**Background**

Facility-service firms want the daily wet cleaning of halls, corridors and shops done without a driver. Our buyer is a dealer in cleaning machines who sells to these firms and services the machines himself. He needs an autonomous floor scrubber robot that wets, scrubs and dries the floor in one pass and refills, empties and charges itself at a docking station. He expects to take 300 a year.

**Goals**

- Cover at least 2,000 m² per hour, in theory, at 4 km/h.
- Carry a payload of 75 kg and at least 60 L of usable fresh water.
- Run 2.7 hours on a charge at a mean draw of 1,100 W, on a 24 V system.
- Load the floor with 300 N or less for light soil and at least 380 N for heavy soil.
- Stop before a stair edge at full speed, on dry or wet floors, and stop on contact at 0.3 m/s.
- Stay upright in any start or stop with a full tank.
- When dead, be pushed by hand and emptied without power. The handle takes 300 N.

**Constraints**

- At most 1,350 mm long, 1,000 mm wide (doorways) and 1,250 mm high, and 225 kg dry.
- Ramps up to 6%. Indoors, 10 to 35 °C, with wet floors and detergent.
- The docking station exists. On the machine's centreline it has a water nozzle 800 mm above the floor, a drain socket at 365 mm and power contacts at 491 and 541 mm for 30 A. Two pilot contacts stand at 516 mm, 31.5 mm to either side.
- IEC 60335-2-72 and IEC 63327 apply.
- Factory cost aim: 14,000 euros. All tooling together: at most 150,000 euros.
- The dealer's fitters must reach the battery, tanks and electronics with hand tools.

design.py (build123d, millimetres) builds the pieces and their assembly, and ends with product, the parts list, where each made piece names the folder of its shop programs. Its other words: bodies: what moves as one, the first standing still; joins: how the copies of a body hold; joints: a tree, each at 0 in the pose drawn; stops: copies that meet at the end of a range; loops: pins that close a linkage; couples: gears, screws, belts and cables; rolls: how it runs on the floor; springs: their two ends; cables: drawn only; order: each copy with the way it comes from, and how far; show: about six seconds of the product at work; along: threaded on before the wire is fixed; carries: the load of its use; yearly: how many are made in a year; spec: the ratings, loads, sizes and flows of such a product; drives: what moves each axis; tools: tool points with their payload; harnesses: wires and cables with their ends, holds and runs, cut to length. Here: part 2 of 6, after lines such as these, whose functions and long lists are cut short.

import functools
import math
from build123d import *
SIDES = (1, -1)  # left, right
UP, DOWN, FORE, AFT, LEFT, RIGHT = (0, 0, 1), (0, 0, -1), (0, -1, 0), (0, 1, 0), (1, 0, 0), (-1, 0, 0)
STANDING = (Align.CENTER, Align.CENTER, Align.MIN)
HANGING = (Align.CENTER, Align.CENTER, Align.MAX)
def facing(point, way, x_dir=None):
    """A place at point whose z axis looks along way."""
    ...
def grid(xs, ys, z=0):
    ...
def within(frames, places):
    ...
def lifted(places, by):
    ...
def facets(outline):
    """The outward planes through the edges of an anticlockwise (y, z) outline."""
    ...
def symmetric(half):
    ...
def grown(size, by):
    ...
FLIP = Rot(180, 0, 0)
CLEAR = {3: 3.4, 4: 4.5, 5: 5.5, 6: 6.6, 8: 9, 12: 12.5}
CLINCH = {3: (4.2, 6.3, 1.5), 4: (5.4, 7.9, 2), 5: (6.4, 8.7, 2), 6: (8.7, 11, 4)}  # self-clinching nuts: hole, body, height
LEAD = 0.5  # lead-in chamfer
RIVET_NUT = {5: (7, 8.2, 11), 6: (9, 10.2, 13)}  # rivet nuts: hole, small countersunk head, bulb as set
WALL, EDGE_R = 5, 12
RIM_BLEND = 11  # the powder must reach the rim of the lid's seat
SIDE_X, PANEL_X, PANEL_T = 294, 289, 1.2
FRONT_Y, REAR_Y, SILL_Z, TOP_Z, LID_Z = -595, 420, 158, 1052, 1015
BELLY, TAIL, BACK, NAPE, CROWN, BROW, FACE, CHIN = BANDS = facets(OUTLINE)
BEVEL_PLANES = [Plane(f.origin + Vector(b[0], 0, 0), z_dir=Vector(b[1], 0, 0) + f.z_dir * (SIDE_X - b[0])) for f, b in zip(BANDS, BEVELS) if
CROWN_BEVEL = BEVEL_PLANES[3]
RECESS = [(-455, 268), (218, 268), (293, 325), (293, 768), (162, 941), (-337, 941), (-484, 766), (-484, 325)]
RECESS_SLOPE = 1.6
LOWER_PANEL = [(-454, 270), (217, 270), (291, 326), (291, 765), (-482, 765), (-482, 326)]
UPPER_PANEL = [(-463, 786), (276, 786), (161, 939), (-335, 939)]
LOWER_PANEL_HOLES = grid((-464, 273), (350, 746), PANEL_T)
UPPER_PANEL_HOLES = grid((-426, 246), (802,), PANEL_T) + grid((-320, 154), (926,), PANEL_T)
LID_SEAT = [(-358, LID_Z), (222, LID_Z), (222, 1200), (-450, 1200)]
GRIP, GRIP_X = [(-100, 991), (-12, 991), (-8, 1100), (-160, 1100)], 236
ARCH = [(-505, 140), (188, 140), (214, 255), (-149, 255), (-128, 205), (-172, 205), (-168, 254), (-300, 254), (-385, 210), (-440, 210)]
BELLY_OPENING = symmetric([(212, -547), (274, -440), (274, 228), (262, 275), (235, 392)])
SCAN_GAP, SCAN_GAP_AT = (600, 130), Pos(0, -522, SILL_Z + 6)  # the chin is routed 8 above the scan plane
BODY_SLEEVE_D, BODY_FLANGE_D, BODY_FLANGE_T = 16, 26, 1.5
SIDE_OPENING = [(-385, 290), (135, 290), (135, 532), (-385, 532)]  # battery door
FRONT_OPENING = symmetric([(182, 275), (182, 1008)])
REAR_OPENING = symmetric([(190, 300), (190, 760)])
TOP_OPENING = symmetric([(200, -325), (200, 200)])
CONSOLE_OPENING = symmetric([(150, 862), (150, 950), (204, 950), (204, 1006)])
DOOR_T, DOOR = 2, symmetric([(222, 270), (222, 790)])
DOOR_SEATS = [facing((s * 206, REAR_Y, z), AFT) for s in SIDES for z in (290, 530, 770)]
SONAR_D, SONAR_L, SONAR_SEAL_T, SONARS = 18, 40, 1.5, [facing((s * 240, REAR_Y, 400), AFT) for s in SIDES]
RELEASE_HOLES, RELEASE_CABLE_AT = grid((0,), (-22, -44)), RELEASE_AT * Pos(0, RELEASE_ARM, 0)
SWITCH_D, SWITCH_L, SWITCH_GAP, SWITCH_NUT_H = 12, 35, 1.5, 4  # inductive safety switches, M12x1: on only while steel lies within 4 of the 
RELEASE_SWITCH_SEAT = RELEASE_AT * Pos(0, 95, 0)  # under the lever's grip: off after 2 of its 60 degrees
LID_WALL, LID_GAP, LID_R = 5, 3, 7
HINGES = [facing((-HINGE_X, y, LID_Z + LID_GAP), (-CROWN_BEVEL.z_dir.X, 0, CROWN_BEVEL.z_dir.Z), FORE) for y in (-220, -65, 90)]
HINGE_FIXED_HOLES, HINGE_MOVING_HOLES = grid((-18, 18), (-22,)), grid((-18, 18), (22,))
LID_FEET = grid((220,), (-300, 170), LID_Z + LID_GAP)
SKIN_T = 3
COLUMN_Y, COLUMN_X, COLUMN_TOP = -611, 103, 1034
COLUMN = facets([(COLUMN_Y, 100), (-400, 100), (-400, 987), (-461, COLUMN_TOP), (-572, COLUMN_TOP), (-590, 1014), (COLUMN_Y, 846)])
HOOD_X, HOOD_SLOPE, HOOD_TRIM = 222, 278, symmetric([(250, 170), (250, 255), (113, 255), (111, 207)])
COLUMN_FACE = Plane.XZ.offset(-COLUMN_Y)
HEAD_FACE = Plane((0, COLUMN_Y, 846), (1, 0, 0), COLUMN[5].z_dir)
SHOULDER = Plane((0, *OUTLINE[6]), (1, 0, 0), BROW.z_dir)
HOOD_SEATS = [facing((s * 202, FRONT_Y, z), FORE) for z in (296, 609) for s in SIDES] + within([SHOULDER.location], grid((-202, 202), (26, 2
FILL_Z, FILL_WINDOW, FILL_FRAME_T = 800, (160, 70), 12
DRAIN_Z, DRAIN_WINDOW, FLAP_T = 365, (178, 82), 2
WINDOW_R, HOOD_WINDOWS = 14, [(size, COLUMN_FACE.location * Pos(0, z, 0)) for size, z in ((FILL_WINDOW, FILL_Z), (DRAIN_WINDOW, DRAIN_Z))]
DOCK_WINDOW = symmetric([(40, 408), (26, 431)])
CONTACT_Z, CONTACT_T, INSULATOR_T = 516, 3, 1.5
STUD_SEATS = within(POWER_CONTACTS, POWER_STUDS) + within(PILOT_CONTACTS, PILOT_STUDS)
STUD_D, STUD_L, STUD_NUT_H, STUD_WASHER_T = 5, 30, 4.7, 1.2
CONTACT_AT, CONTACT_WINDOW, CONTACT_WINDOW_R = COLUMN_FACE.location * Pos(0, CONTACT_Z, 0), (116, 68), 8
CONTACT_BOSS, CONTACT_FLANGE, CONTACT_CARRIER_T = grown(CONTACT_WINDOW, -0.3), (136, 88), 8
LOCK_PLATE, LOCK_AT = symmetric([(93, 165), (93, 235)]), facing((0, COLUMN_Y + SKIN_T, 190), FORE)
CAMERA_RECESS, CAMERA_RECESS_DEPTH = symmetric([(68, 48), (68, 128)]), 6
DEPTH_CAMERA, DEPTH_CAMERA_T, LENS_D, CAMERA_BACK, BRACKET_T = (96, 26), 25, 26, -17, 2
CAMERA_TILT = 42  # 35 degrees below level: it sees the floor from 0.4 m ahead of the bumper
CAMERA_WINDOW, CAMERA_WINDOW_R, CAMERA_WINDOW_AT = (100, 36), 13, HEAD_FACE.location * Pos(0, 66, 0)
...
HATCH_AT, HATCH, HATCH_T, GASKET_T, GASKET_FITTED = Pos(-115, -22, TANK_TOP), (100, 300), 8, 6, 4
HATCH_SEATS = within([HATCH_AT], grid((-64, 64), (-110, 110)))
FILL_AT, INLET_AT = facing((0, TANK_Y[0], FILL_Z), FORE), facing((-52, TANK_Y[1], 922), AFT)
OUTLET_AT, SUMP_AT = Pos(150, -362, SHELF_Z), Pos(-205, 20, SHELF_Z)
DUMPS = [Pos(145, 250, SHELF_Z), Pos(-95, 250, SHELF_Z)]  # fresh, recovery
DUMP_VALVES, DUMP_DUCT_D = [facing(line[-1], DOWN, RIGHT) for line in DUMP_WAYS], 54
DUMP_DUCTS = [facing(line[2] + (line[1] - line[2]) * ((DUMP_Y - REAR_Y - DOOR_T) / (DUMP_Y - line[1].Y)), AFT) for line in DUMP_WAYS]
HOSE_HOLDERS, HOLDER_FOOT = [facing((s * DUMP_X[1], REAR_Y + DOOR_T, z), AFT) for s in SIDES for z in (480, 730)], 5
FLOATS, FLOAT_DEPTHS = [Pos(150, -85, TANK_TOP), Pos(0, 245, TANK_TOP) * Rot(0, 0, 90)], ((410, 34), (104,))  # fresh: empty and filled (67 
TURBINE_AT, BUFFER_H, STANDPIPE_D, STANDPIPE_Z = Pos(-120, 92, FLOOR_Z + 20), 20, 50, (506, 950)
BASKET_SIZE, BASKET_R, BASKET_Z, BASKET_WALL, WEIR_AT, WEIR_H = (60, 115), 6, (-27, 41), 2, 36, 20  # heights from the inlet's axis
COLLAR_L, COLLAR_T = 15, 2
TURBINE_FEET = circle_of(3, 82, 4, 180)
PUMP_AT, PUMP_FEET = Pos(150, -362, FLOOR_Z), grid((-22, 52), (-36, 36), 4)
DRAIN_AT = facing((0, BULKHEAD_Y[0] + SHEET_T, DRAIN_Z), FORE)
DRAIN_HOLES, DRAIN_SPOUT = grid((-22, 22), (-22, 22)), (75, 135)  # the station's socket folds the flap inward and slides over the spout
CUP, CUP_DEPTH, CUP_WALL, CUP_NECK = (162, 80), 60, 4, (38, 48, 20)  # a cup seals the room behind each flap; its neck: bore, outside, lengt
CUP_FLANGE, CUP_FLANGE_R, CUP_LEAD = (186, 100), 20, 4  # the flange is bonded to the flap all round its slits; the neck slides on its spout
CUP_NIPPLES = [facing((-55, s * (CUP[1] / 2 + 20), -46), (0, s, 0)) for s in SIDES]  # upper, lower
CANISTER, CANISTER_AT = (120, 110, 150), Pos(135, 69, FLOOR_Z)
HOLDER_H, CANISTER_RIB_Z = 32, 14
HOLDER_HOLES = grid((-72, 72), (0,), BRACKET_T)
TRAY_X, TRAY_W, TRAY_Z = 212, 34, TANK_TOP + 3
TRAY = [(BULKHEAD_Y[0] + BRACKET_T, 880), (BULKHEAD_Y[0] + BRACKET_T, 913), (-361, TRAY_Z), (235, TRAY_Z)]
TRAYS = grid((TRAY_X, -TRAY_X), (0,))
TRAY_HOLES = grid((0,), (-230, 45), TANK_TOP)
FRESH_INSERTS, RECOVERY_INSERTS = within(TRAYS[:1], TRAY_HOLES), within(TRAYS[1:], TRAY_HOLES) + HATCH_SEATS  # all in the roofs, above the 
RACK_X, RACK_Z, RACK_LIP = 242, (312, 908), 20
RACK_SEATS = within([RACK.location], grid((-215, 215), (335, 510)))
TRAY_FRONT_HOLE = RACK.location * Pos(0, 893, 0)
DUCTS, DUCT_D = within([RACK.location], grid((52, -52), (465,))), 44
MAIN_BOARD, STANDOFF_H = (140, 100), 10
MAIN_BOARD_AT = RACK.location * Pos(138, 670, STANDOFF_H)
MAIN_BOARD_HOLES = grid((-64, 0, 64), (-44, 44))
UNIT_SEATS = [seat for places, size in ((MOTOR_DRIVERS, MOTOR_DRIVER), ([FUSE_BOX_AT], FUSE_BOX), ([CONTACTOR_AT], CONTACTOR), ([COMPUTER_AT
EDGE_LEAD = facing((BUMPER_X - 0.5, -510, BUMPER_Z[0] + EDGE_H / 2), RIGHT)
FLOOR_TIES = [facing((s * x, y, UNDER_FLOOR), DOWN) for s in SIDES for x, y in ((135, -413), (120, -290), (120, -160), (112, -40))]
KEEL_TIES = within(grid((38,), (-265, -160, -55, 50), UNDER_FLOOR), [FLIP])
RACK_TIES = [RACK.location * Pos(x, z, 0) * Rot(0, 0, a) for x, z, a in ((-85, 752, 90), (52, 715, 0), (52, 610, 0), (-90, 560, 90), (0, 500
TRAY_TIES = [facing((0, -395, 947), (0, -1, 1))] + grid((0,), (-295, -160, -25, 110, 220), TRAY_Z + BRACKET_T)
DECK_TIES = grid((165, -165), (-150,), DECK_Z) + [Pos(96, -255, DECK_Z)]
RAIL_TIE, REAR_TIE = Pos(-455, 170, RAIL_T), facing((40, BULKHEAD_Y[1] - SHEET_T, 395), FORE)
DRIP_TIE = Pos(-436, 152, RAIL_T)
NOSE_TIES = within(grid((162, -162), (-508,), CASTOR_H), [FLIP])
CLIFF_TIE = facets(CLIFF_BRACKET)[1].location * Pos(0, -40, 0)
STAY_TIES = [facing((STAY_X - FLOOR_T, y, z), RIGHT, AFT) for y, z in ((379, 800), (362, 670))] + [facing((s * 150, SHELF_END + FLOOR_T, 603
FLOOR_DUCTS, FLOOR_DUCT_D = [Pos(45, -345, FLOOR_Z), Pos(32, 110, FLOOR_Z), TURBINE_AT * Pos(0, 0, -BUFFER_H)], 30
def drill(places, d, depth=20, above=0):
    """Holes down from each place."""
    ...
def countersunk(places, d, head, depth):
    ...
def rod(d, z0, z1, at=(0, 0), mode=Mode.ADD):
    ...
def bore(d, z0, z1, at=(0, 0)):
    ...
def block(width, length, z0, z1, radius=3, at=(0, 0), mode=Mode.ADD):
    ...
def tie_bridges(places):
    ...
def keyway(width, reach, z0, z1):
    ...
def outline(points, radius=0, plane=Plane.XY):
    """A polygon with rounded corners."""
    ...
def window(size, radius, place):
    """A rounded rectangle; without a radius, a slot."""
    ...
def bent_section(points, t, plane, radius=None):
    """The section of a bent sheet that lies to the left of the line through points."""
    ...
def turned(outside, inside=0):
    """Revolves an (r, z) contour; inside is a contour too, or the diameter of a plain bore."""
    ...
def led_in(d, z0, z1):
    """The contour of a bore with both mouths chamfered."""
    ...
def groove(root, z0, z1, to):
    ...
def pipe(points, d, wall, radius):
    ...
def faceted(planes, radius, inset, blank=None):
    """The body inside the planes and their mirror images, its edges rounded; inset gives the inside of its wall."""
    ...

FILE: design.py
def blend(radius):
    """Rounds every crease of the part so far."""
    beside = {}
    for face in faces():
        for edge in face.edges():
            beside.setdefault(edge, []).append(face)
    fillet([e for e, pair in beside.items() if len(pair) == 2 and e.length > 0.001 and pair[0].normal_at(e @ 0.5).get_angle(pair[1].normal_at(e @ 0.5)) > 3], radius)


def recess(points, floor, inset):
    """Sinks a panel with sloping flanks down to the plane floor."""
    sections = []
    for rise in (0, 12):
        with BuildSketch(floor.offset(rise - inset), mode=Mode.PRIVATE) as section:
            add(outline(points, 6))
            offset(amount=0.5 + RECESS_SLOPE * rise + 0.3 * inset)
        sections.append(section.sketch)
    loft(sections, ruled=True, mode=Mode.SUBTRACT)


# ---------------------------------------------------------------- body and covers


@functools.cache
def body_form(inset):
    with BuildPart() as form:
        add(faceted(BANDS + BEVEL_PLANES + [Plane.YZ.offset(SIDE_X)], EDGE_R, inset))
        add(faceted(facets(LID_SEAT) + [Plane.YZ.offset(400)], 6, -inset), mode=Mode.SUBTRACT)
        blend(RIM_BLEND - inset)
        add(Pos(GRIP_X + 50, 0, 0) * faceted(facets(GRIP) + [Plane.YZ.offset(50)], 6, -inset), mode=Mode.SUBTRACT)
        blend(RIM_BLEND - inset)
        for s in SIDES:
            recess([(s * y, z) for y, z in RECESS], Plane((s * PANEL_X, 0, 0), (0, s, 0), (s, 0, 0)), inset)
        blend(4)
    return form.part


def make_body():
    with BuildPart() as body:
        add(body_form(0))
        add(body_form(WALL), mode=Mode.SUBTRACT)
        extrude(outline(BELLY_OPENING, 20), 240, mode=Mode.SUBTRACT)
        extrude(outline(TOP_OPENING, 25, Plane.XY.offset(LID_Z + 1)), -2 * WALL, mode=Mode.SUBTRACT)
        for points, radius in ((ARCH, 8), (SIDE_OPENING, 15)):
            extrude(outline(points, radius, Plane.YZ), 300, both=True, mode=Mode.SUBTRACT)
        extrude(outline(FRONT_OPENING, 15, Plane.XZ.offset(410)), 200, mode=Mode.SUBTRACT)
        for points in (REAR_OPENING, CONSOLE_OPENING):
            extrude(outline(points, 15, Plane.XZ.offset(-260)), -200, mode=Mode.SUBTRACT)
        extrude(window(SCAN_GAP, 10, SCAN_GAP_AT), -20, mode=Mode.SUBTRACT)
        countersunk(BODY_INSERT_SEATS, *RIVET_NUT[5][:2], WALL + 1)
        drill(SONARS, SONAR_D + 0.25, WALL + 1)
        drill([RELEASE_CABLE_AT], 10, WALL + 1)
        drill([RELEASE_SWITCH_SEAT], CLEAR[SWITCH_D], WALL + 1)
        drill(within(HANDLE_FEET, FOOT_HOLES), FOOT_SLEEVE_D, 1, WALL + 1)
        drill(BODY_SEATS, BODY_SLEEVE_D + 0.25, WALL + 1)
        drill(BODY_SEATS, BODY_FLANGE_D + 0.5, BODY_FLANGE_T)
    return body.part


def make_body_sleeve():  # carries the screw's load past the plastic
    with BuildPart() as sleeve:
        rod(BODY_SLEEVE_D, -BODY_SLEEVE_L, 0)
        chamfer(sleeve.edges().sort_by(Axis.Z)[0], LEAD)
        rod(BODY_FLANGE_D, -BODY_FLANGE_T, 0)
        countersunk([Pos()], CLEAR[6], 13.44, BODY_SLEEVE_L)  # ISO 10642 M6
    return sleeve.part


@functools.cache
def lid_form(inset):
    return faceted([CROWN, CROWN_BEVEL] + [f.offset(-LID_GAP) for f in facets(LID_SEAT)], LID_R, inset)


def make_lid():
    with BuildPart() as lid:
        add(lid_form(0))
        add(lid_form(LID_WALL), mode=Mode.SUBTRACT)
        countersunk(within(HINGES, HINGE_MOVING_HOLES), *RIVET_NUT[5][:2], LID_WALL + 2)
        drill(within(LID_FEET, [FLIP]), 5, LID_WALL + 2)
    return lid.part


@functools.cache
def hood_form(inset):
    limits = [Plane.YZ.offset(800), Plane.XY.offset(1400), Plane((0, 0, 50), z_dir=DOWN), Plane((0, 700, 0), z_dir=AFT)]
    with BuildPart() as form:
        add(faceted([FACE.offset(SKIN_T), BROW.offset(SKIN_T)] + limits, EDGE_R + SKIN_T, inset))
        add(faceted(COLUMN + [Plane((COLUMN_X, COLUMN_Y, 0), z_dir=(1, -0.08, 0))], 10, inset))
        blend(4 + inset)
        recess(CAMERA_RECESS, HEAD_FACE.offset(-CAMERA_RECESS_DEPTH), inset)
    return form.part


def make_hood():
    with BuildPart() as hood:
        add(hood_form(0))
        add(hood_form(SKIN_T), mode=Mode.SUBTRACT)
        for plane in (Plane.XY.offset(190), Plane.YZ.offset(-HOOD_X), Plane.ZY.offset(-HOOD_X), Plane(SHOULDER.location * facing((0, HOOD_SLOPE, 0), FORE))):
            split(bisect_by=plane)
        extrude(outline(HOOD_TRIM, 8, Plane.XZ.offset(380)), 300, mode=Mode.SUBTRACT)
        for opening in [window(size, WINDOW_R, place) for size, place in HOOD_WINDOWS] + [window(LIGHT_SLOT, 0, light) for light in LIGHTS]:
            extrude(opening, 6, both=True, mode=Mode.SUBTRACT)
        extrude(window(CAMERA_WINDOW, CAMERA_WINDOW_R, CAMERA_WINDOW_AT), -20, mode=Mode.SUBTRACT)
        drill([COLOUR_CAMERA_AT], LENS_D + 2, 0, 40)
        drill(HOOD_SEATS, CLEAR[5], 1, SKIN_T + 1)
        extrude(window(CONTACT_WINDOW, CONTACT_WINDOW_R, CONTACT_AT), 6, both=True, mode=Mode.SUBTRACT)
        drill(CAMERA_BRACKET_SEATS, CLEAR[4], 10)
        drill(within([LIDAR_AT], LIDAR_HOLES), CLEAR[4], 1, SKIN_T + 1)
        drill([LIDAR_AT], 24, SKIN_T + 1)
    return hood.part


@functools.cache
def console_form(inset):
    local = [((0, 0, CONSOLE_H), UP), ((0, 0, -60), DOWN), ((0, 14, 0), (0, -1, 0.5)), ((CONSOLE_X, 0, 0), (1, 0, 0.1))]
    planes = [Plane(CONSOLE.location * Plane(at, z_dir=way).location) for at, way in local]
    return faceted(planes + [Plane.XY.offset(CONSOLE_TOP)], 9, inset)


def make_console():
    with BuildPart() as console:
        add(console_form(0))
        add(console_form(SKIN_T), mode=Mode.SUBTRACT)
        split(bisect_by=CONSOLE.offset(0.5))
        extrude(window(grown(DISPLAY, 0.5), 6, DISPLAY_AT), 5, both=True, mode=Mode.SUBTRACT)
        drill(within([DISPLAY_AT], DISPLAY_STUDS), CLEAR[3], SKIN_T + 1)
        drill([STOP_AT, START_AT], STOP_HOLE, SKIN_T + 1)
        drill(lifted(CONSOLE_SEATS, CONSOLE_H), CLEAR[5], SKIN_T + 1)
    return console.part


def bumper_plan(z, by=0):
    """The bumper's outline at height z, grown by so much; its wall leans in."""
    by -= (z - BUMPER_Z[0]) * math.tan(math.radians(BUMPER_DRAFT))
    return window(grown((2 * BUMPER_X, 400), by), BUMPER_R + by, Pos(0, BUMPER_Y[0] + 200, z))


@functools.cache
def bumper_form(inset):
    with BuildPart() as blank:
        extrude(bumper_plan(0, -EDGE_R), 200, taper=BUMPER_DRAFT)
    return faceted([Plane.XY.offset(BUMPER_Z[1])] + [Plane(at, z_dir=way) for at, way in BUMPER_SLOPES], EDGE_R, inset, blank.part)


def make_bumper():
    with BuildPart() as bumper:
        add(bumper_form(0))
        add(bumper_form(BUMPER_T), mode=Mode.SUBTRACT)
        split(bisect_by=Plane.XY.offset(BUMPER_Z[0]))
        split(bisect_by=Plane.XZ.offset(-BUMPER_Y[1]))
        extrude(outline(BUMPER_NOTCH, 12), 200, mode=Mode.SUBTRACT)
        drill(BUMPER_SEATS, CLEAR[5])
        drill([EDGE_LEAD * FLIP], 14, 8, 1)
        for a, b in BUMPER_SEAMS:
            length = (b - a).length + 2 * SEAM_R
            with BuildSketch(Plane((a + b) / 2, b - a, (b - a).cross(Vector(UP))), mode=Mode.PRIVATE) as seam:
                SlotOverall(length, 2 * SEAM_R)
                split(bisect_by=Plane.XZ, keep=Keep.BOTTOM)
            revolve(seam.sketch, Axis(a, b - a), mode=Mode.SUBTRACT)
    return bumper.part


def make_bumper_beam():
    with BuildPart() as beam:
        extrude(bent_section(BEAM, SHEET_T, Plane.YZ, 6), 78, both=True)
        extrude(outline(symmetric([(183, 0), (183, -50), (145, -60)]), 3, Plane(BEAM_WEB)), -SHEET_T)
        block(224, 22, BEAM[0][1] - SHEET_T, BEAM[0][1], 4, (0, BUMPER_SEATS[0].position.Y))
        drill(BUMPER_SEATS, 5)
        for x, _, z in (lug.position for lug in within(BUMPER_PINS, lifted(BUMPER_LUGS, PLATE_T / 2))):
            with Locations(BEAM_WEB * Pos(x, BEAM[3][1] - z, 0)):
                Box(BUMPER_LUG[0] + 0.2, PLATE_T + 0.6, 3 * SHEET_T, mode=Mode.SUBTRACT)
    return beam.part


def make_bumper_lug(slot):
    width, ahead, past = BUMPER_LUG
    with BuildPart() as lug:
        extrude(outline(symmetric([(width / 2, -ahead), (width / 2, past)])), PLATE_T)
        fillet(lug.edges().filter_by(Axis.Z).group_by(Axis.Y)[-1], past)
        if slot:
            extrude(window((CLEVIS_HOLE + slot, CLEVIS_HOLE), 0, Pos()), PLATE_T, mode=Mode.SUBTRACT)
        else:
            bore(CLEVIS_HOLE, 0, PLATE_T)
    return lug.part


def make_guide_rod():
    with BuildPart() as guide:
        turned(GUIDE_ROD)
        drill([GUIDE_EYE], GUIDE_EYE_D)
        drill([GUIDE_END], 6, 12)
        drill([GUIDE_END], 5, 16)
    return guide.part


def make_guide_flag():
    with BuildPart() as flag:
        block(FLAG_W, FLAG_REACH + FLAG_W, 0, SHEET_T, 4, (0, -FLAG_REACH / 2))
        bore(CLEAR[6], 0, SHEET_T)
    return flag.part


def make_guide_block():
    with BuildPart() as guide:
        with Locations((0, GUIDE[1] / 2 - GUIDE_TOP, 0)):
            Box(*GUIDE, GUIDE_L, align=STANDING)
        countersunk([GUIDE_END, FLIP], GUIDE_BORE, GUIDE_BORE + 2 * LEAD, GUIDE_L)
        drill([GUIDE_SWITCH_SEAT], *SWITCH_POCKET)
        drill([GUIDE_SWITCH_SEAT], SWITCH_D, SWITCH_L)
        drill(behind([GUIDE_SWITCH_SEAT], GUIDE_L), CLEAR[SWITCH_D], GUIDE_L - SWITCH_L)
        drill(GUIDE_HOLES, CLEAR[6], GUIDE[1])
    return guide.part


def make_spring(coil):
    return make_ring(coil["outer"] - 2 * coil["wire"], coil["outer"], coil["fitted_length"])


@functools.cache
def wheel_cover_form(inset):
    """Both covers as one body across the machine."""
    bottom, *edges = facets(COVER)
    flanks = [Plane(f.origin + Vector(COVER_RIM_X, 0, 0), z_dir=Vector(b, 0, 0) + f.z_dir * (COVER_X - COVER_RIM_X)) for f, b in zip(edges, COVER_BEVELS)]
    return faceted([bottom.offset(150), Plane.YZ.offset(COVER_X)] + flanks, 7, inset)


def make_wheel_cover(side):
    with BuildPart() as cover:
        add(wheel_cover_form(0))
        add(wheel_cover_form(SKIN_T), mode=Mode.SUBTRACT)
        split(bisect_by=Plane((side * COVER_RIM_X, 0, 0), z_dir=(side, 0, 0)))
        split(bisect_by=Plane.XY.offset(COVER[0][1]))
        drill(COVER_SEATS, CLEAR[5], SKIN_T + 1)
    return cover.part


def make_lower_panel():
    with BuildPart() as panel:
        extrude(outline(LOWER_PANEL, 5), PANEL_T)
        drill(LOWER_PANEL_HOLES, CLEAR[6])  # M5, with room for the body to swell
    return panel.part


def make_upper_panel():
    with BuildPart() as panel:
        extrude(outline(UPPER_PANEL, 5), PANEL_T)
        drill(UPPER_PANEL_HOLES, CLEAR[6])
    return panel.part


def make_rear_door():
    with BuildPart() as door:
        extrude(outline(DOOR, 12, Plane.XZ.offset(-REAR_Y)), -DOOR_T)
        with BuildSketch(Plane.XZ.offset(-REAR_Y)):
            with Locations((0, 380), (0, 680)):
                with GridLocations(110, 16, 3, 5):
                    SlotOverall(90, 6)  # vents
        extrude(amount=-DOOR_T, mode=Mode.SUBTRACT)
        drill(DOOR_SEATS, CLEAR[5], 1, DOOR_T)
        drill(HOSE_HOLDERS, CLINCH[5][0])
        drill(DUMP_DUCTS, DUMP_DUCT_D)
    return door.part


def handle_way():
    left, right = ([(foot * FOOT_AXIS * Pos(0, 0, reach)).position for reach in (FOOT_L, HANDLE_REACH)] for foot in HANDLE_FEET)
    return left + [Vector(s * HANDLE_X, *HANDLE_BAR) for s in SIDES] + right[::-1]


def make_handle():
    with BuildPart() as handle:
        pipe(handle_way(), HANDLE_D, HANDLE_WALL, HANDLE_R)
    return handle.part


def make_handle_foot():
    base = FOOT_AXIS.inverse()
    with BuildPart() as foot:
        rod(FOOT_D, -20, FOOT_L)
        split(bisect_by=Plane(base))
        drill(within([base], FOOT_HOLES), 8, 18)
        drill(within([base], FOOT_HOLES), 6.8, 22)
    return foot.part


def make_handle_backing():
    with BuildPart() as backing:
        block(*BACKING, -WALL - BACKING_T, -WALL, 5, (0, 13))
        drill(FOOT_HOLES, CLEAR[8], 0, 20)
    return backing.part


def make_handle_stay(side):  # leads the handle's load into the shelf
    with BuildPart() as stay:
        extrude(bent_section([(STAY_INNER_X, SHELF_END), (STAY_X, SHELF_END), (STAY_X, REAR_Y)], FLOOR_T, Plane.XY, 6), TOP_Z)
        extrude(outline(STAY, 4, Plane.YZ), SIDE_X, mode=Mode.INTERSECT)
        for seat in STAY_SEATS:
            extrude(window((17, CLEAR[8]), 0, seat * Rot(0, 0, 90)), -FLOOR_T, mode=Mode.SUBTRACT)
        tie_bridges(STAY_TIES)
        if side < 0:
            mirror(about=Plane.YZ, mode=Mode.REPLACE)
    return stay.part


def make_lock_plate():
    with BuildPart() as plate:
        extrude(outline(LOCK_PLATE, 5, COLUMN_FACE.offset(-SKIN_T)), -SKIN_T)
        drill([LOCK_AT], 19.2)
    return plate.part


def make_fill_frame():
    with BuildPart() as frame:
        block(*grown(FILL_WINDOW, 12), 0, FILL_FRAME_T, 20)
        block(*FILL_WINDOW, 0, FILL_FRAME_T, WINDOW_R, mode=Mode.SUBTRACT)
    return frame.part


def make_fill_flap():
    with BuildPart() as flap:
        block(*CUP_FLANGE, 0, FLAP_T, CUP_FLANGE_R)
        Box(130, 3, 10, mode=Mode.SUBTRACT)  # the station's nozzle pushes through the slits
        with GridLocations(50, 0, 3, 1):
            Box(2, 44, 10, mode=Mode.SUBTRACT)
    return flap.part


def make_drain_flap():
    with BuildPart() as flap:
        block(DRAIN_WINDOW[0] + 8, DRAIN_WINDOW[1] + 24, 0, FLAP_T, 14)
        Box(4, 70, 10, mode=Mode.SUBTRACT)
        with Locations((0, -35)):
            Box(120, 2, 10, mode=Mode.SUBTRACT)
    return flap.part


def cup_room():
    with BuildPart() as room:
        block(*CUP, CUP_WALL - CUP_DEPTH, 0, WINDOW_R)
        rod(CUP_NECK[0], -CUP_DEPTH - CUP_NECK[2], 0)
    return room.part


def make_dock_cup():
    room = cup_room()
    with BuildPart() as cup:
        block(*grown(CUP, CUP_WALL), -CUP_DEPTH, 0, WINDOW_R + CUP_WALL)
        fillet(cup.edges().group_by(Axis.Z)[0], 3)
        block(*CUP_FLANGE, -CUP_WALL, 0, CUP_FLANGE_R)
        rod(CUP_NECK[1], -CUP_DEPTH - CUP_NECK[2], -CUP_DEPTH)
        for place in CUP_NIPPLES:
            nipple(place, 10, 18)
        add(room, mode=Mode.SUBTRACT)
        chamfer(cup.edges().group_by(Axis.Z)[0].sort_by(SortBy.RADIUS)[0], CUP_LEAD)
        drill(CUP_NIPPLES, 6, 25)
    return cup.part


def make_dock_marker():
    with BuildPart() as marker:
        extrude(outline(DOCK_WINDOW, 2, COLUMN_FACE), 1)
    return marker.part


def make_contact_insulator():
    with BuildPart() as insulator:
        extrude(window((128, 78), 5, CONTACT_AT), INSULATOR_T)
        drill(STUD_SEATS, CLEAR[STUD_D])
    return insulator.part


def make_contact_carrier():
    with BuildPart() as carrier:
        extrude(window(CONTACT_BOSS, CONTACT_WINDOW_R, CONTACT_AT), -SKIN_T)
        extrude(window(CONTACT_FLANGE, CONTACT_WINDOW_R, CONTACT_AT * Pos(0, 0, -SKIN_T)), SKIN_T - CONTACT_CARRIER_T)
        drill(STUD_SEATS, CLEAR[STUD_D])
    return carrier.part


def make_contact(size, studs):
    with BuildPart() as contact:
        block(*size, 0, CONTACT_T, 2)
        drill(studs, STUD_D)
    return contact.part


def make_camera_bracket():
    _, up, out = HEAD_FACE.to_local_coords((DEPTH_CAMERA_AT * Pos(0, 0, -BRACKET_T)).position)
    low, high = -36, CAMERA_BACK - BRACKET_T
    ramp = [(up + (level - out) / math.tan(math.radians(CAMERA_TILT)), level) for level in (low, high)]
    section = [(10, -SKIN_T - BRACKET_T), (32, -SKIN_T - BRACKET_T), (32, low), *ramp, (120, high)]
    with BuildPart() as bracket:
        extrude(bent_section(section, BRACKET_T, Plane(HEAD_FACE.location * Plane.YZ.location)), 72, both=True)
        drill(CAMERA_BRACKET_SEATS, CLINCH[4][0], 8)
        drill(CAMERA_SEATS, CLEAR[3], 1, 4)
        for place in (DEPTH_CAMERA_SOCKET, COLOUR_CAMERA_AT):
            extrude(window((16, 9), 2, place), -BRACKET_T, mode=Mode.SUBTRACT)
    return bracket.part


def make_light_lens():
    with BuildPart() as lens:
        extrude(window(grown(LIGHT_SLOT, -0.3), 0, Pos()), 5)
    return lens.part


def make_light_frame():
    with BuildPart() as frame:
        block(*LIGHT_FRAME, -LIGHT_FRAME_T, 0, 6)
        extrude(window(grown(LIGHT_SLOT, -3), 0, Pos()), -LIGHT_FRAME_T, mode=Mode.SUBTRACT)
        drill(LIGHT_HOLES, 3)
    return frame.part


def make_light_board():
    with BuildPart() as board:
        Box(*LIGHT_BOARD, PCB_T, align=STANDING)
        drill(LIGHT_HOLES, 3.2, 1, PCB_T)
    return board.part


def make_cleaning_board():
    with BuildPart() as board:
        Box(*MAIN_BOARD, PCB_T, align=STANDING)
        drill(MAIN_BOARD_HOLES, 3.2, 1, PCB_T)
    return board.part


# ---------------------------------------------------------------- frame


def make_floor():
    with BuildPart() as floor:
        extrude(outline(FLOOR, 10, Plane.XY.offset(UNDER_FLOOR)), FLOOR_T)
        drill([Pos(0, eye.Y, FLOOR_Z) for eye in ROD_EYES], RAM_DUCT_D)
        drill(FLOOR_DUCTS + [PUMP_AT * Pos(40, -4, 0)], FLOOR_DUCT_D)
        drill(within([BATTERY_AT], BATTERY_FEET), 10.5)  # DIN 929 M8
        drill(within([TURBINE_AT], TURBINE_FEET), 6, 40)
        drill(within([PUMP_AT], PUMP_FEET) + within([CANISTER_AT], HOLDER_HOLES) + within(CLIFF_BRACKETS, CLIFF_BRACKET_HOLES), 5)
        drill(SCANNER_BRACKET_SEATS, CLEAR[5])
        tie_bridges(FLOOR_TIES + KEEL_TIES)
    return floor.part


def make_rail():
    with BuildPart() as rail:
        extrude(outline(RAIL, 3), RAIL_T)
        drill([Pos(*pivot, RAIL_T) for pivot in PIVOTS], PIN_HOLE)
        tie_bridges([RAIL_TIE, DRIP_TIE])
    return rail.part


def make_nose_plate():
    with BuildPart() as nose:
        extrude(outline(NOSE, 10, Plane.XY.offset(CASTOR_H)), NOSE_T)
        drill(within([CASTOR_AT], CASTOR_HOLES), 8)
        drill(within(GUIDES, GUIDE_HOLES), 6, 70)
        drill(within(NOSE_TIES, grid((-NOSE_T, NOSE_T), (0,))), 8.5)  # for cable ties
    return nose.part


def make_cradle():
    section = [(-CRADLE_X, UNDER_FLOOR), (-CRADLE_X, CRADLE_Z), (CRADLE_X, CRADLE_Z), (CRADLE_X, UNDER_FLOOR)]
    with BuildPart() as cradle:
        extrude(bent_section(section, CRADLE_T, Plane.XZ, 8), 250, both=True)
        extrude(outline(CRADLE, 3, Plane.YZ), 250, both=True, mode=Mode.INTERSECT)
        drill(DRIVES, 60.2, CRADLE_T)
        drill(within(DRIVES, HOUSING_HOLES), CLEAR[8])
    return cradle.part


def make_bulkhead(front):
    place, x, lip, relief = BULKHEADS[not front], BULKHEAD_X, BULKHEAD_FLANGE, 3 * SHEET_T
    with BuildPart() as bulkhead:
        extrude(bent_section([(-x, lip), (-x, 0), (x, 0), (x, lip)], SHEET_T, Plane(place * Pos(0, 0, FLOOR_Z))), UNDER_SHELF - FLOOR_Z - relief)
        extrude(bent_section([(lip, UNDER_SHELF), (0, UNDER_SHELF), (0, FLOOR_Z)], SHEET_T, Plane(place * Plane.YZ.location)), x - relief, both=True)
        drill(BODY_SEATS + SHELF_SEATS, CLINCH[6][0], 14)
        if front:
            drill(RACK_SEATS, CLINCH[6][0], 10)
            drill(UNIT_SEATS, 10, 10)  # room for the panel's nuts
            drill(DUCTS, DUCT_D)
            drill([DRAIN_AT], 34, 1, 5)
            drill(within([DRAIN_AT], DRAIN_HOLES), CLEAR[5], 1, 5)
        tie_bridges(RACK_TIES if front else [REAR_TIE])
        for s in SIDES:
            extrude(window((100, 130), 20, place * facing((s * 150, 0, 420), AFT)), SHEET_T, mode=Mode.SUBTRACT)  # air reaches the panel behind the drivers; the exhaust passes at the rear
    return bulkhead.part


def make_cover_post():
    with BuildPart() as post:
        rod(POST_D, CRADLE_X + SKIN_T - COVER_X, 0)
        bore(5, -12, 0)
        bore(4.2, -15, 0)
    return post.part

def make_shelf():
    x, top = SHELF_X + FLOOR_T, UNDER_SHELF + SHELF_LIP
    with BuildPart() as shelf:
        extrude(bent_section([(-x, top), (-x, UNDER_SHELF), (x, UNDER_SHELF), (x, top)], FLOOR_T, Plane.XZ.offset(-SHELF_Y[1]), 8), SHELF_Y[1] - SHELF_Y[0])
        extrude(outline(symmetric([(258, SHELF_Y[1]), (SHELF_END_X, 280)]), 0, Plane.XY.offset(UNDER_SHELF)), FLOOR_T)
        extrude(bent_section([(280, UNDER_SHELF), (SHELF_END, UNDER_SHELF), (SHELF_END, top)], FLOOR_T, Plane.YZ, 8), SHELF_END_X, both=True)
        countersunk(SHELF_SEATS, CLEAR[6], 13.44, FLOOR_T)  # ISO 10642 M6, flush under the tanks
        drill(TANK_SEATS, 6, FLOOR_T)
        drill(STAY_SEATS, 8, 2 * FLOOR_T)
        drill([OVERFLOW_AT], OVERFLOW_D + 20, 0, top)
        drill([OUTLET_AT, SUMP_AT, *DUMPS], 60)
        drill([TURBINE_AT], 70, 0, 230)
    return shelf.part


def make_shelf_lug():
    with BuildPart() as lug:
        extrude(outline(symmetric([(9, -10), (20, UNDER_SHELF - ACTUATOR_Z)]), 2), PLATE_T)
        bore(CLEVIS_HOLE, 0, PLATE_T)
    return lug.part


def make_scanner_bracket():
    back = SCANNER_AT.position.Y + 40 + SHEET_T
    with BuildPart() as bracket:
        extrude(bent_section([(back, 186), (back, UNDER_FLOOR), (-497, UNDER_FLOOR)], SHEET_T, Plane.YZ), 40, both=True)
        drill(SCANNER_BRACKET_SEATS, CLINCH[5][0])
        for hole in within([SCANNER_AT], SCANNER_HOLES):  # slots: the scan plane is set to the middle of the gap
            extrude(window((CLEAR[5] + 8, CLEAR[5]), 0, hole * Rot(0, 0, 90)), SHEET_T, mode=Mode.SUBTRACT)
    return bracket.part


def make_cliff_bracket():
    with BuildPart() as bracket:
        extrude(bent_section(CLIFF_BRACKET, SHEET_T, Plane.YZ), CLIFF_BRACKET_W / 2, both=True)
        drill(CLIFF_BRACKET_HOLES, CLEAR[5], SHEET_T)
        drill(within([CLIFF_SEAT], CLIFF_HOLES), 3)
        tie_bridges([CLIFF_TIE])
    return bracket.part


def make_electronics_panel():
    x, y = RACK_X, BULKHEAD_Y[0]
    with BuildPart() as panel:
        extrude(bent_section([(x, y - RACK_LIP), (x, y), (-x, y), (-x, y - RACK_LIP)], SHEET_T, Plane.XY.offset(RACK_Z[0]), 4), RACK_Z[1] - RACK_Z[0])
        drill(RACK_SEATS, CLEAR[6])
        drill(UNIT_SEATS, CLINCH[4][0])
        drill(within([MAIN_BOARD_AT], MAIN_BOARD_HOLES), CLINCH[3][0])
        drill(within(TRAYS, [TRAY_FRONT_HOLE]), CLEAR[4])
        drill(DUCTS, DUCT_D)
        drill([DRAIN_AT, FILL_AT], 78, 0, 20)
        tie_bridges(RACK_TIES)
    return panel.part


def make_cable_tray():
    with BuildPart() as tray:
        extrude(bent_section(TRAY, BRACKET_T, Plane.YZ), TRAY_W / 2, both=True)
        drill(TRAY_HOLES, CLEAR[6], 1, 8)
        drill([TRAY_FRONT_HOLE], CLINCH[4][0], 8)
        tie_bridges(TRAY_TIES)
    return tray.part


def make_canister_holder():
    y = CANISTER[1] / 2 + 0.5 + BRACKET_T
    with BuildPart() as holder:
        extrude(bent_section([(-y, HOLDER_H), (-y, 0), (y, 0), (y, HOLDER_H)], BRACKET_T, Plane.YZ), 82, both=True)
        drill(HOLDER_HOLES, CLEAR[5])
        with Locations((0, 0, CANISTER_RIB_Z)):
            Box(21, 200, 50, align=STANDING, mode=Mode.SUBTRACT)  # takes the canister's ribs
    return holder.part


# ---------------------------------------------------------------- wheels


def make_bearing_housing():
    with BuildPart() as housing:
        turned(HOUSING, HOUSING_BORE)
        groove(*HOUSING_GROOVE, 20)
        drill(HOUSING_HOLES, CLEAR[8])
    return housing.part


def key_seat(key, place):
    return window((key[2], key[0]), 0, place)


def make_axle():
    end = AXLE[-1][1]
    with BuildPart() as axle:
        turned(AXLE)
        groove(*AXLE_GROOVE, 15)
        for key, place in ((WHEEL_KEY, WHEEL_KEY_AT), (GEAR_KEY, GEAR_KEY_AT)):
            extrude(key_seat(key, place), 6, mode=Mode.SUBTRACT)
        bore(8, end - 18, end)
        bore(6.8, end - 23, end)
    return axle.part


def make_spacer(d, inside):
    with BuildPart() as spacer:
        rod(d, 0, SPACER_W)
        bore(inside, 0, SPACER_W)
    return spacer.part


def make_wheel_hub():
    with BuildPart() as hub:
        turned(HUB[1:-1], led_in(HUB_BORE, *HUB_Z))
        keyway(WHEEL_KEY[0], HUB_KEYWAY, *HUB_Z)
        drill(CAP_HOLES, 4, 9)
        drill(CAP_HOLES, 3.3, 12)
    return hub.part


def make_tyre():
    with BuildPart() as tyre:
        rod(2 * WHEEL_R, *TYRE_Z)
        fillet(tyre.edges().filter_by(GeomType.CIRCLE), 9)
        bore(2 * RIM_R, *TYRE_Z)
    return tyre.part


def make_hub_cap():
    face = CAP_HOLES[0].position.Z
    with BuildPart() as cap:
        rod(2 * RIM_R - 0.6, face, face + CAP_T)
        drill(CAP_HOLES, CLEAR[4], 1, CAP_T)
    return cap.part


def make_tip_arm():
    with BuildPart() as arm:
        extrude(outline(TIP_ARM, 8), CRADLE_T)
        bore(10.2, 0, CRADLE_T, TIP_AXLE)
    return arm.part


def make_tip_roller():
    with BuildPart() as roller:
        rod(TIP_D, 0, TIP_W)
        chamfer(roller.edges().filter_by(GeomType.CIRCLE), 2)
        bore(TIP_BORE, 0, TIP_W)
    return roller.part


# ---------------------------------------------------------------- lifts


def make_link():
    with BuildPart() as link:
        extrude(window((LINK_L + LINK_W, LINK_W), 0, Pos(LINK_L / 2, 0, 0)), LINK_T)
        drill(grid((0, LINK_L), (0,), LINK_T), 16)
        bore(8, 0, LINK_T, (ROD_AT, 0))  # lets a driver reach the trunnion screws
    return link.part


def make_lift_tube():
    with BuildPart() as tube:
        rod(20, -LINK_X, LINK_X)
        bore(14, -LINK_X, LINK_X)
    return tube.part


def make_lift_lug(slot):
    with BuildPart() as lug:
        extrude(outline([(BAR_AT - 16, -16), (ROD_AT + 10, -11 - slot), (ROD_AT + 10, 11), (BAR_AT - 16, 16)], 9), PLATE_T)
        bore(20.2, 0, PLATE_T, (BAR_AT, 0))
        if slot:
            extrude(window((CLEVIS_HOLE + slot, CLEVIS_HOLE), 0, Pos(ROD_AT, -slot / 2, 0) * Rot(0, 0, 90)), PLATE_T, mode=Mode.SUBTRACT)
        else:
            bore(TRUNNION_D + 0.2, 0, PLATE_T, (ROD_AT, 0))
    return lug.part


def make_spring_seat():
    with BuildPart() as seat:
        turned(SPRING_SEAT, led_in(SEAT_BORE, SEAT_Z[0], SPIGOT_TOP))
        Box(SEAT_FLATS, 100, 100, mode=Mode.INTERSECT)
        drill(TRUNNIONS, 6, 12)
    return seat.part


def make_link_bush():
    with BuildPart() as bush:
        turned(BUSH, BUSH_BORE)
    return bush.part


def make_link_pin():
    with BuildPart() as pin:
        turned(PIN)
        groove(*PIN_GROOVE, 8)
    return pin.part


# ---------------------------------------------------------------- brush deck


def make_deck():
    x, relief, rear = DECK_X, 3 * SHEET_T, BRUSH_Y + BRUSH_D / 2 + 6
    with BuildPart() as deck:
        extrude(bent_section([(rear, DECK_Z), (DECK_FRONT, DECK_Z), (DECK_FRONT, DECK_HEM)], SHEET_T, Plane.YZ), x - relief, both=True)
        chamfer(deck.edges().filter_by(Axis.Z).group_by(Axis.Y)[-1], 80)
        extrude(bent_section([(x, DECK_HEM), (x, DECK_Z), (-x, DECK_Z), (-x, DECK_HEM)], SHEET_T, Plane.XZ.offset(-SKIRT[1][0])), SKIRT[1][0] - DECK_FRONT - relief)
        block(*CASTOR_NOTCH, 0, DECK_Z, 8, (0, DECK_FRONT), Mode.SUBTRACT)
        drill(lifted(BRUSHES, DECK_Z), 40.3)
        drill(within(BRUSHES, GEARBOX_HOLES), CLEAR[6], 1, 5)
        drill(SKIRT_SEATS + DECK_BOLTS, CLINCH[6][0], 5)
        drill(NOZZLES, 10)
        tie_bridges(DECK_TIES)
        drill(within(NOZZLES[:1], VALVE_HOLES), CLEAR[4], 1, 5)
    return deck.part


def make_deck_lug():
    y, top = LINK_ENDS[1].Y, LINK_ENDS[1].Z + LINK_W / 2
    with BuildPart() as lug:
        extrude(outline([(y - 55, DECK_Z), (y + 75, DECK_Z), (y + 14, top), (y - 14, top)], 2), LUG_T)
        drill([Pos(y, end.Z, LUG_T) for end in LINK_ENDS[:2]], PIN_HOLE)
    return lug.part


def make_brush_hub():
    span = DRIVER_HUB[0][1], DRIVER_HUB[-1][1]
    with BuildPart() as hub:
        turned(DRIVER_HUB, led_in(DRIVER_BORE, *span))
        keyway(GEAR_KEY[0], DRIVER_KEYWAY, *span)
        drill(DRIVER_PEGS, 6, 10)
    return hub.part


def make_centring_cone():
    with BuildPart() as cone:
        turned(CONE, CONE_BORE)
    return cone.part


def make_front_skirt():
    with BuildPart() as skirt:
        extrude(outline(FRONT_SKIRT, 3), SKIRT_T)
        drill([Pos(bolt.position.X, bolt.position.Z, SKIRT_T) for bolt in DECK_BOLTS], CLEAR[6])
    return skirt.part


def make_side_skirt():
    with BuildPart() as skirt:
        extrude(outline(SKIRT, 3), SKIRT_T)
        drill(SKIRT_HOLES, CLEAR[6], 1, SKIRT_T)
    return skirt.part


def make_skirt_clamp():
    with BuildPart() as clamp:
        extrude(outline(CLAMP, 3), CLAMP_T)
        for hole in SKIRT_HOLES:
            extrude(window((22, CLEAR[6]), 0, hole * Pos(0, -7, 0) * Rot(0, 0, 90)), CLAMP_T, mode=Mode.SUBTRACT)
    return clamp.part


# ---------------------------------------------------------------- squeegee


def make_carrier():
    x, y, top = LUG_X + LUG_T, LINK_ENDS[3].Y, LINK_ENDS[3].Z + LINK_W / 2
    with BuildPart() as carrier:
        extrude(bent_section([(-x, top), (-x, CARRIER_Z), (x, CARRIER_Z), (x, top)], LUG_T, Plane.XZ, 11), -250)
        extrude(outline([(y - 16, 130), (CARRIER_END, 130), (CARRIER_END, 175), (y + 16, top), (y - 16, top)], 4, Plane.YZ), 80, both=True, mode=Mode.INTERSECT)
        drill([facing((x, y, end.Z), (1, 0, 0)) for end in LINK_ENDS[2:]], PIN_HOLE, 2 * x)
        drill([SWING_AT], 16.2, 0, CARRIER_Z + LUG_T)
        inner, outer, reach = STOP_PIN_R - STOP_SLOT / 2, STOP_PIN_R + STOP_SLOT / 2, SWING - 0.6  # the slot's ends stop the swing
        section = outline([(inner, 0), (outer, 0), (outer, top), (inner, top)], plane=Plane(SWING_AT * Rot(0, 0, -reach) * Plane.YZ.location))
        revolve(section, Axis(SWING_AT.position, UP), 2 * reach, mode=Mode.SUBTRACT)
        drill([SWING_AT * Rot(0, 0, s * reach) * Pos(0, STOP_PIN_R, 0) for s in SIDES], STOP_SLOT, 0, top)
    return carrier.part


def make_swing_post():
    end = SWING_POST[0][1]
    with BuildPart() as post:
        turned(SWING_POST)
        bore(8, end, end + 18)
        bore(6.8, end, end + 23)
    return post.part


def make_swing_sleeve(ends):
    with BuildPart() as sleeve:
        turned([(SLEEVE_D / 2, z) for z in ends], led_in(SLEEVE_BORE, *ends))
    return sleeve.part


def make_pitch_cheek():
    pivot, clamp = (Pos(seat.position.Y, seat.position.Z, PLATE_T) for seat in PITCH_SEATS)
    with BuildPart() as cheek:
        extrude(outline(CHEEK, 3), PLATE_T)
        drill([pivot], CLEAR[8])
        extrude(window((CLEAR[8] + PITCH_SLOT, CLEAR[8]), 0, clamp), -PLATE_T, mode=Mode.SUBTRACT)
    return cheek.part


def make_pitch_block():
    low, high = PITCH_BLOCK
    with BuildPart() as pivot:
        with Locations((0, (low + high) / 2, 0)):
            Box(SLEEVE_D, high - low, SLEEVE_D, align=HANGING)
        drill([Pos()], 16, SLEEVE_D)
        drill([ROCK_STOP], ROCK_STOP_D, 10)
        drill(PITCH_HOLES, 8.4, SLEEVE_D)
    return pivot.part


def make_swing_bush():
    with BuildPart() as bush:
        turned(SWING_BUSH, SWING_BORE)
    return bush.part


def make_stop_pin():
    with BuildPart() as pin:
        rod(STOP_PIN_D, *STOP_PIN_Z)
    return pin.part


def make_stop_lever():
    with BuildPart() as lever:
        extrude(outline(symmetric([(29, -25), (15, STOP_PIN_R + 14)]), 13), ARM_T)
        bore(SLEEVE_D + 0.2, 0, ARM_T)
        bore(STOP_PIN_D + 0.2, 0, ARM_T, (0, STOP_PIN_R))
    return lever.part


def make_swing_arm():  # one on each side of the rocker sleeve
    x, y, _ = KNOB_SEATS[0].position
    with BuildPart() as arm:
        extrude(outline(ARM), ARM_T / 2, both=True)
        fillet(arm.edges().filter_by(Axis.Z).sort_by(Axis.X)[2:], 8)
        extrude(window((49, CLEAR[8]), 0, Pos(x, y + 20, 0) * Rot(0, 0, 90)), ARM_T, both=True, mode=Mode.SUBTRACT)  # open to the rear: the bar pulls free if it catches
    return arm.part


def arc_band(r0, r1, z0, z1, half=ARC_HALF):
    section = outline([(r0, z0), (r1, z0), (r1, z1), (r0, z1)], plane=Plane(ARC_AT * Rot(0, 0, -half) * Plane.YZ.location))
    revolve(section, Axis(ARC_AT.position, UP), 2 * half)


def make_squeegee_bar():
    with BuildPart() as bar:
        arc_band(STRAP_R[0], STRAP_R[1] + STRAP_T, *BAR_Z)
        rod(PORT_D + 18, *BAR_Z, (0, PORT_AT.position.Y))
        for seat in TRAIL_SEATS:
            block(36, 76, *BAR_Z, 12, (seat.position.X, seat.position.Y - 20))
        extrude(window((PORT_D - 4, CHANNEL - 1), 0, PORT_AT), -PLATE_T, mode=Mode.SUBTRACT)
        drill(KNOB_SEATS + TRAIL_SEATS, 10.5)  # DIN 929 M8
        drill(ROLLER_SEATS, 8.4)
    return bar.part


def make_squeegee_rib(rear):
    with BuildPart() as rib:
        arc_band(RIB_R[rear], RIB_R[rear] + RIB_T, STRAP_Z[0], BAR_Z[0])
        drill(BLADE_SEATS, 5, 10)
    return rib.part


def make_blade(rear):
    with BuildPart() as blade:
        arc_band(BLADE_R[rear], BLADE_R[rear] + BLADE_T, 0, STRAP_Z[1])
        drill(BLADE_SEATS, CLEAR[5], 10)
        if not rear:
            with Locations(*[ARC_AT * Rot(0, 0, a) * Pos(0, BLADE_R[0], 0) for a in NOTCH_ANGLES]):
                Box(NOTCH[0], 10, NOTCH[1], align=STANDING, mode=Mode.SUBTRACT)
    return blade.part


def make_strap(rear):
    with BuildPart() as strap:
        arc_band(STRAP_R[rear], STRAP_R[rear] + STRAP_T, *STRAP_Z)
        drill(BLADE_SEATS, CLEAR[5], 10, 1)
    return strap.part


def make_strap_end():
    with BuildPart() as plate:
        block(*STRAP_END, 0, STRAP_END_T, 1.5)
        bore(CLEAR[5], 0, STRAP_END_T)
    return plate.part


def make_end_seal():  # shuts the suction channel's end
    inner, outer = CHANNEL / 2, CHANNEL / 2 + RIB_T
    with BuildPart() as seal:
        extrude(outline(symmetric([(outer, BLADE_FOLD), (outer, STRAP_Z[0]), (inner, STRAP_Z[0]), (inner, BAR_Z[0])])), END_SEAL_T)
    return seal.part


def make_suction_port():
    with BuildPart() as port:
        rod(PORT_D, 0, 45)
        bore(PORT_D - 3, 0, 45)
    return port.part


def make_deflector_roller():
    with BuildPart() as roller:
        turned(ROLLER, ROLLER_BORE)
    return roller.part


def make_roller_post():
    with BuildPart() as post:
        turned(ROLLER_POST)
        groove(*POST_RELIEF, 4.5)
    return post.part


# ---------------------------------------------------------------- tanks


def tank_rib(depth, inset):
    """What a flute takes out of a wall that lies at x = 0 and faces +x."""
    half = TANK_RIB_W / 2
    with BuildPart(mode=Mode.PRIVATE) as rib:
        with BuildSketch():
            add(outline(symmetric([(half, depth), (half + 3 * depth * TANK_RIB_FLARE, -2 * depth)]), EDGE_R, Plane.XY.rotated((0, 0, 90))))
            if inset:
                offset(amount=inset)
        extrude(amount=TOP_Z)
    return rib.part


@functools.cache
def tank_form(fresh, inset):
    s = 1 if fresh else -1
    front, rear = ((x + s * TANK_GAP / 2, y) for x, y in zip(TANK_SPLIT, TANK_Y))
    skew = (rear[0] - front[0]) / (rear[1] - front[1])
    with BuildPart() as blank:
        with BuildSketch():
            add(outline([front, (s * TANK_X, TANK_Y[0]), *((s * x, y) for x, y in TANK_TAIL), rear]))
            offset(amount=-TANK_R, kind=Kind.INTERSECTION)
        extrude(amount=TOP_Z)
    with BuildPart() as form:
        add(faceted(facets(TANK), TANK_R, inset, blank.part))
        for y in TANK_RIBS:
            for x, out in ((s * TANK_X, (s, 0, 0)), (front[0] + skew * (y - front[1]), (-s, s * skew, 0))):
                add(Plane((x, y, 0), out, UP).location * tank_rib(TANK_RIB_DEPTH[fresh], inset), mode=Mode.SUBTRACT)
        blend(EDGE_R - inset)
    return form.part


def make_fresh_tank():
    with BuildPart() as tank:
        add(tank_form(True, 0))
        add(tank_form(True, WALL), mode=Mode.SUBTRACT)
        drill([FILLER_AT], FILLER_D, 8)
        drill([FILL_AT, OUTLET_AT * FLIP, FLOATS[0]], 25, 8)
        drill([OVERFLOW_AT], OVERFLOW_D, 0, SHELF_Z + 8)
        drill([DUMPS[0] * FLIP], 32, 8)
        countersunk(FRESH_INSERTS, *RIVET_NUT[6][:2], 8)
    return tank.part


def make_recovery_tank():
    with BuildPart() as tank:
        add(tank_form(False, 0))
        add(tank_form(False, VACUUM_WALL), mode=Mode.SUBTRACT)
        extrude(window(HATCH, 25, HATCH_AT), -11, mode=Mode.SUBTRACT)
        drill([INLET_AT], PORT_D, 11)
        drill([SUMP_AT * FLIP, DUMPS[1] * FLIP], 32, 11)
        drill([FLOATS[1]], 25, 11)
        drill([TURBINE_AT], STANDPIPE_D, 0, 230)
        countersunk(RECOVERY_INSERTS, *RIVET_NUT[6][:2], 11)
    return tank.part


def make_standpipe():
    with BuildPart() as standpipe:
        rod(STANDPIPE_D, *STANDPIPE_Z)
        bore(STANDPIPE_D - 6, *STANDPIPE_Z)
    return standpipe.part


def basket_form(inset):
    """The inlet's axis is z, and y is up."""
    low, high = BASKET_Z
    with BuildPart() as form:
        extrude(window(grown(BASKET_SIZE, -inset), BASKET_R - inset, facing((0, high, BASKET_SIZE[1] / 2), FORE)), high - low - inset, taper=1)
        fillet(form.edges().group_by(Axis.Y)[0], 3 - inset)
        if inset:
            weir = [(y, WEIR_AT + z) for z, y in symmetric([(1.3, low), (0.8, WEIR_H)])]
            extrude(outline(weir, plane=Plane.YZ), BASKET_SIZE[0], both=True, mode=Mode.SUBTRACT)
    return form.part


def make_debris_basket():
    (width, length), (low, high), t, seat, throat = BASKET_SIZE, BASKET_Z, BASKET_WALL, PORT_D / 2 + COLLAR_T, PORT_D - 5
    with BuildPart() as basket:
        add(basket_form(0))
        turned([(seat + 2.3, -COLLAR_L), (seat + 2.5, t)], [(seat + LEAD, -COLLAR_L), (seat + 0.15, LEAD - COLLAR_L), (seat, 0), (throat / 2, 0), (throat / 2, t)])
        add(basket_form(t), mode=Mode.SUBTRACT)
        bore(throat, 0, 2 * t)
        for z in range(WEIR_AT + 8, length - 8, 8):  # strainer slots in the floor and both sides
            with Locations((0, low, z)):
                Box(width - 16, 3 * t, 4, mode=Mode.SUBTRACT)
            with Locations((0, (low + high) / 2, z)):
                Box(2 * width, high - low - 18, 4, mode=Mode.SUBTRACT)
    return basket.part


def make_overflow_pipe():
    with BuildPart() as overflow:
        rod(OVERFLOW_D, *OVERFLOW_Z)
        bore(OVERFLOW_D - 4, *OVERFLOW_Z)
    return overflow.part


def make_hatch_gasket():
    with BuildPart() as gasket:
        extrude(window(grown(HATCH, 24), 40, HATCH_AT), GASKET_T)
        extrude(window(HATCH, 25, HATCH_AT), GASKET_T, mode=Mode.SUBTRACT)
        drill(HATCH_SEATS, CLEAR[6], 0, 20)
    return gasket.part


def make_hatch():
    with BuildPart() as hatch:
        extrude(window(grown(HATCH, 24), 40, HATCH_AT * Pos(0, 0, GASKET_FITTED)), HATCH_T)
        drill(HATCH_SEATS, CLEAR[6], 0, 20)
    return hatch.part


# ---------------------------------------------------------------- standard parts

SOCKET_HEAD = {3: (5.5, 2.5), 4: (7, 3), 5: (8.5, 4), 6: (10, 5), 8: (13, 6)}  # ISO 4762: head, key
BUTTON_HEAD = {3: (5.7, 2), 4: (7.6, 2.5), 5: (9.5, 3), 6: (10.5, 4), 8: (14, 5)}  # ISO 7380


def hexagon(flats, z0, z1, mode=Mode.ADD):
    with BuildSketch(Plane.XY.offset(z0), mode=Mode.PRIVATE) as base:
        RegularPolygon(flats / 2, 6, major_radius=False)
    extrude(base.sketch, z1 - z0, mode=mode)


def shank(d, length):
    return [(d / 2 - 0.1 * d, -length), (d / 2, 0.1 * d - length)]


@functools.cache
def make_cap_screw(d, length):
    head, key = SOCKET_HEAD[d]
    with BuildPart() as screw:
        turned(shank(d, length) + [(d / 2, 0), (head / 2, 0), (head / 2, 0.9 * d), (0.45 * head, d)])
        hexagon(key, 0.45 * d, d, Mode.SUBTRACT)
    return screw.part


@functools.cache
def make_button_screw(d, length):
    head, key = BUTTON_HEAD[d]
    with BuildPart() as screw:
        with BuildSketch(Plane.XZ):
            with BuildLine():
                Polyline((0.36 * d, 0.55 * d), (0, 0.55 * d), (0, -length), *shank(d, length), (d / 2, 0), (head / 2, 0), (head / 2, 0.08 * d))
                RadiusArc((head / 2, 0.08 * d), (0.36 * d, 0.55 * d), -0.6 * head)
            make_face()
        revolve(axis=Axis.Z)
        hexagon(key, 0.2 * d, d, Mode.SUBTRACT)
    return screw.part


def make_countersunk_screw(d, length):
    with BuildPart() as screw:
        turned(shank(d, length) + [(d / 2, -0.62 * d), (1.12 * d, 0)])
        hexagon(BUTTON_HEAD[d][1], -0.44 * d, 0, Mode.SUBTRACT)
    return screw.part


def make_ring(inside, d, t):
    """Washers, spacers, inserts, seals and bearing rings."""
    with BuildPart() as ring:
        rod(d, *sorted((0, t)))
        bore(inside, *sorted((0, t)))
    return ring.part


def make_nut(d, flats, height):
    with BuildPart() as nut:
        hexagon(flats, 0, height)
        bore(d, 0, height)
    return nut.part


def make_lock_nut(d):  # ISO 7040
    flats, nut_h, height = {8: (13, 6.8, 9.2), 10: (16, 8.4, 11.4)}[d]
    with BuildPart() as nut:
        add(make_nut(d, flats, nut_h))
        turned([(0.47 * flats, nut_h), (0.4 * flats, height)], d)
    return nut.part


def make_shoulder_screw(d, thread, shoulder, length, head, head_h):
    with BuildPart() as screw:
        turned(shank(d, thread) + [(d / 2, 0), (shoulder / 2, 0), (shoulder / 2, length), (head / 2, length), (head / 2, length + head_h)])
        hexagon(round(shoulder / 2), length + 0.3 * head_h, length + head_h, Mode.SUBTRACT)
    return screw.part
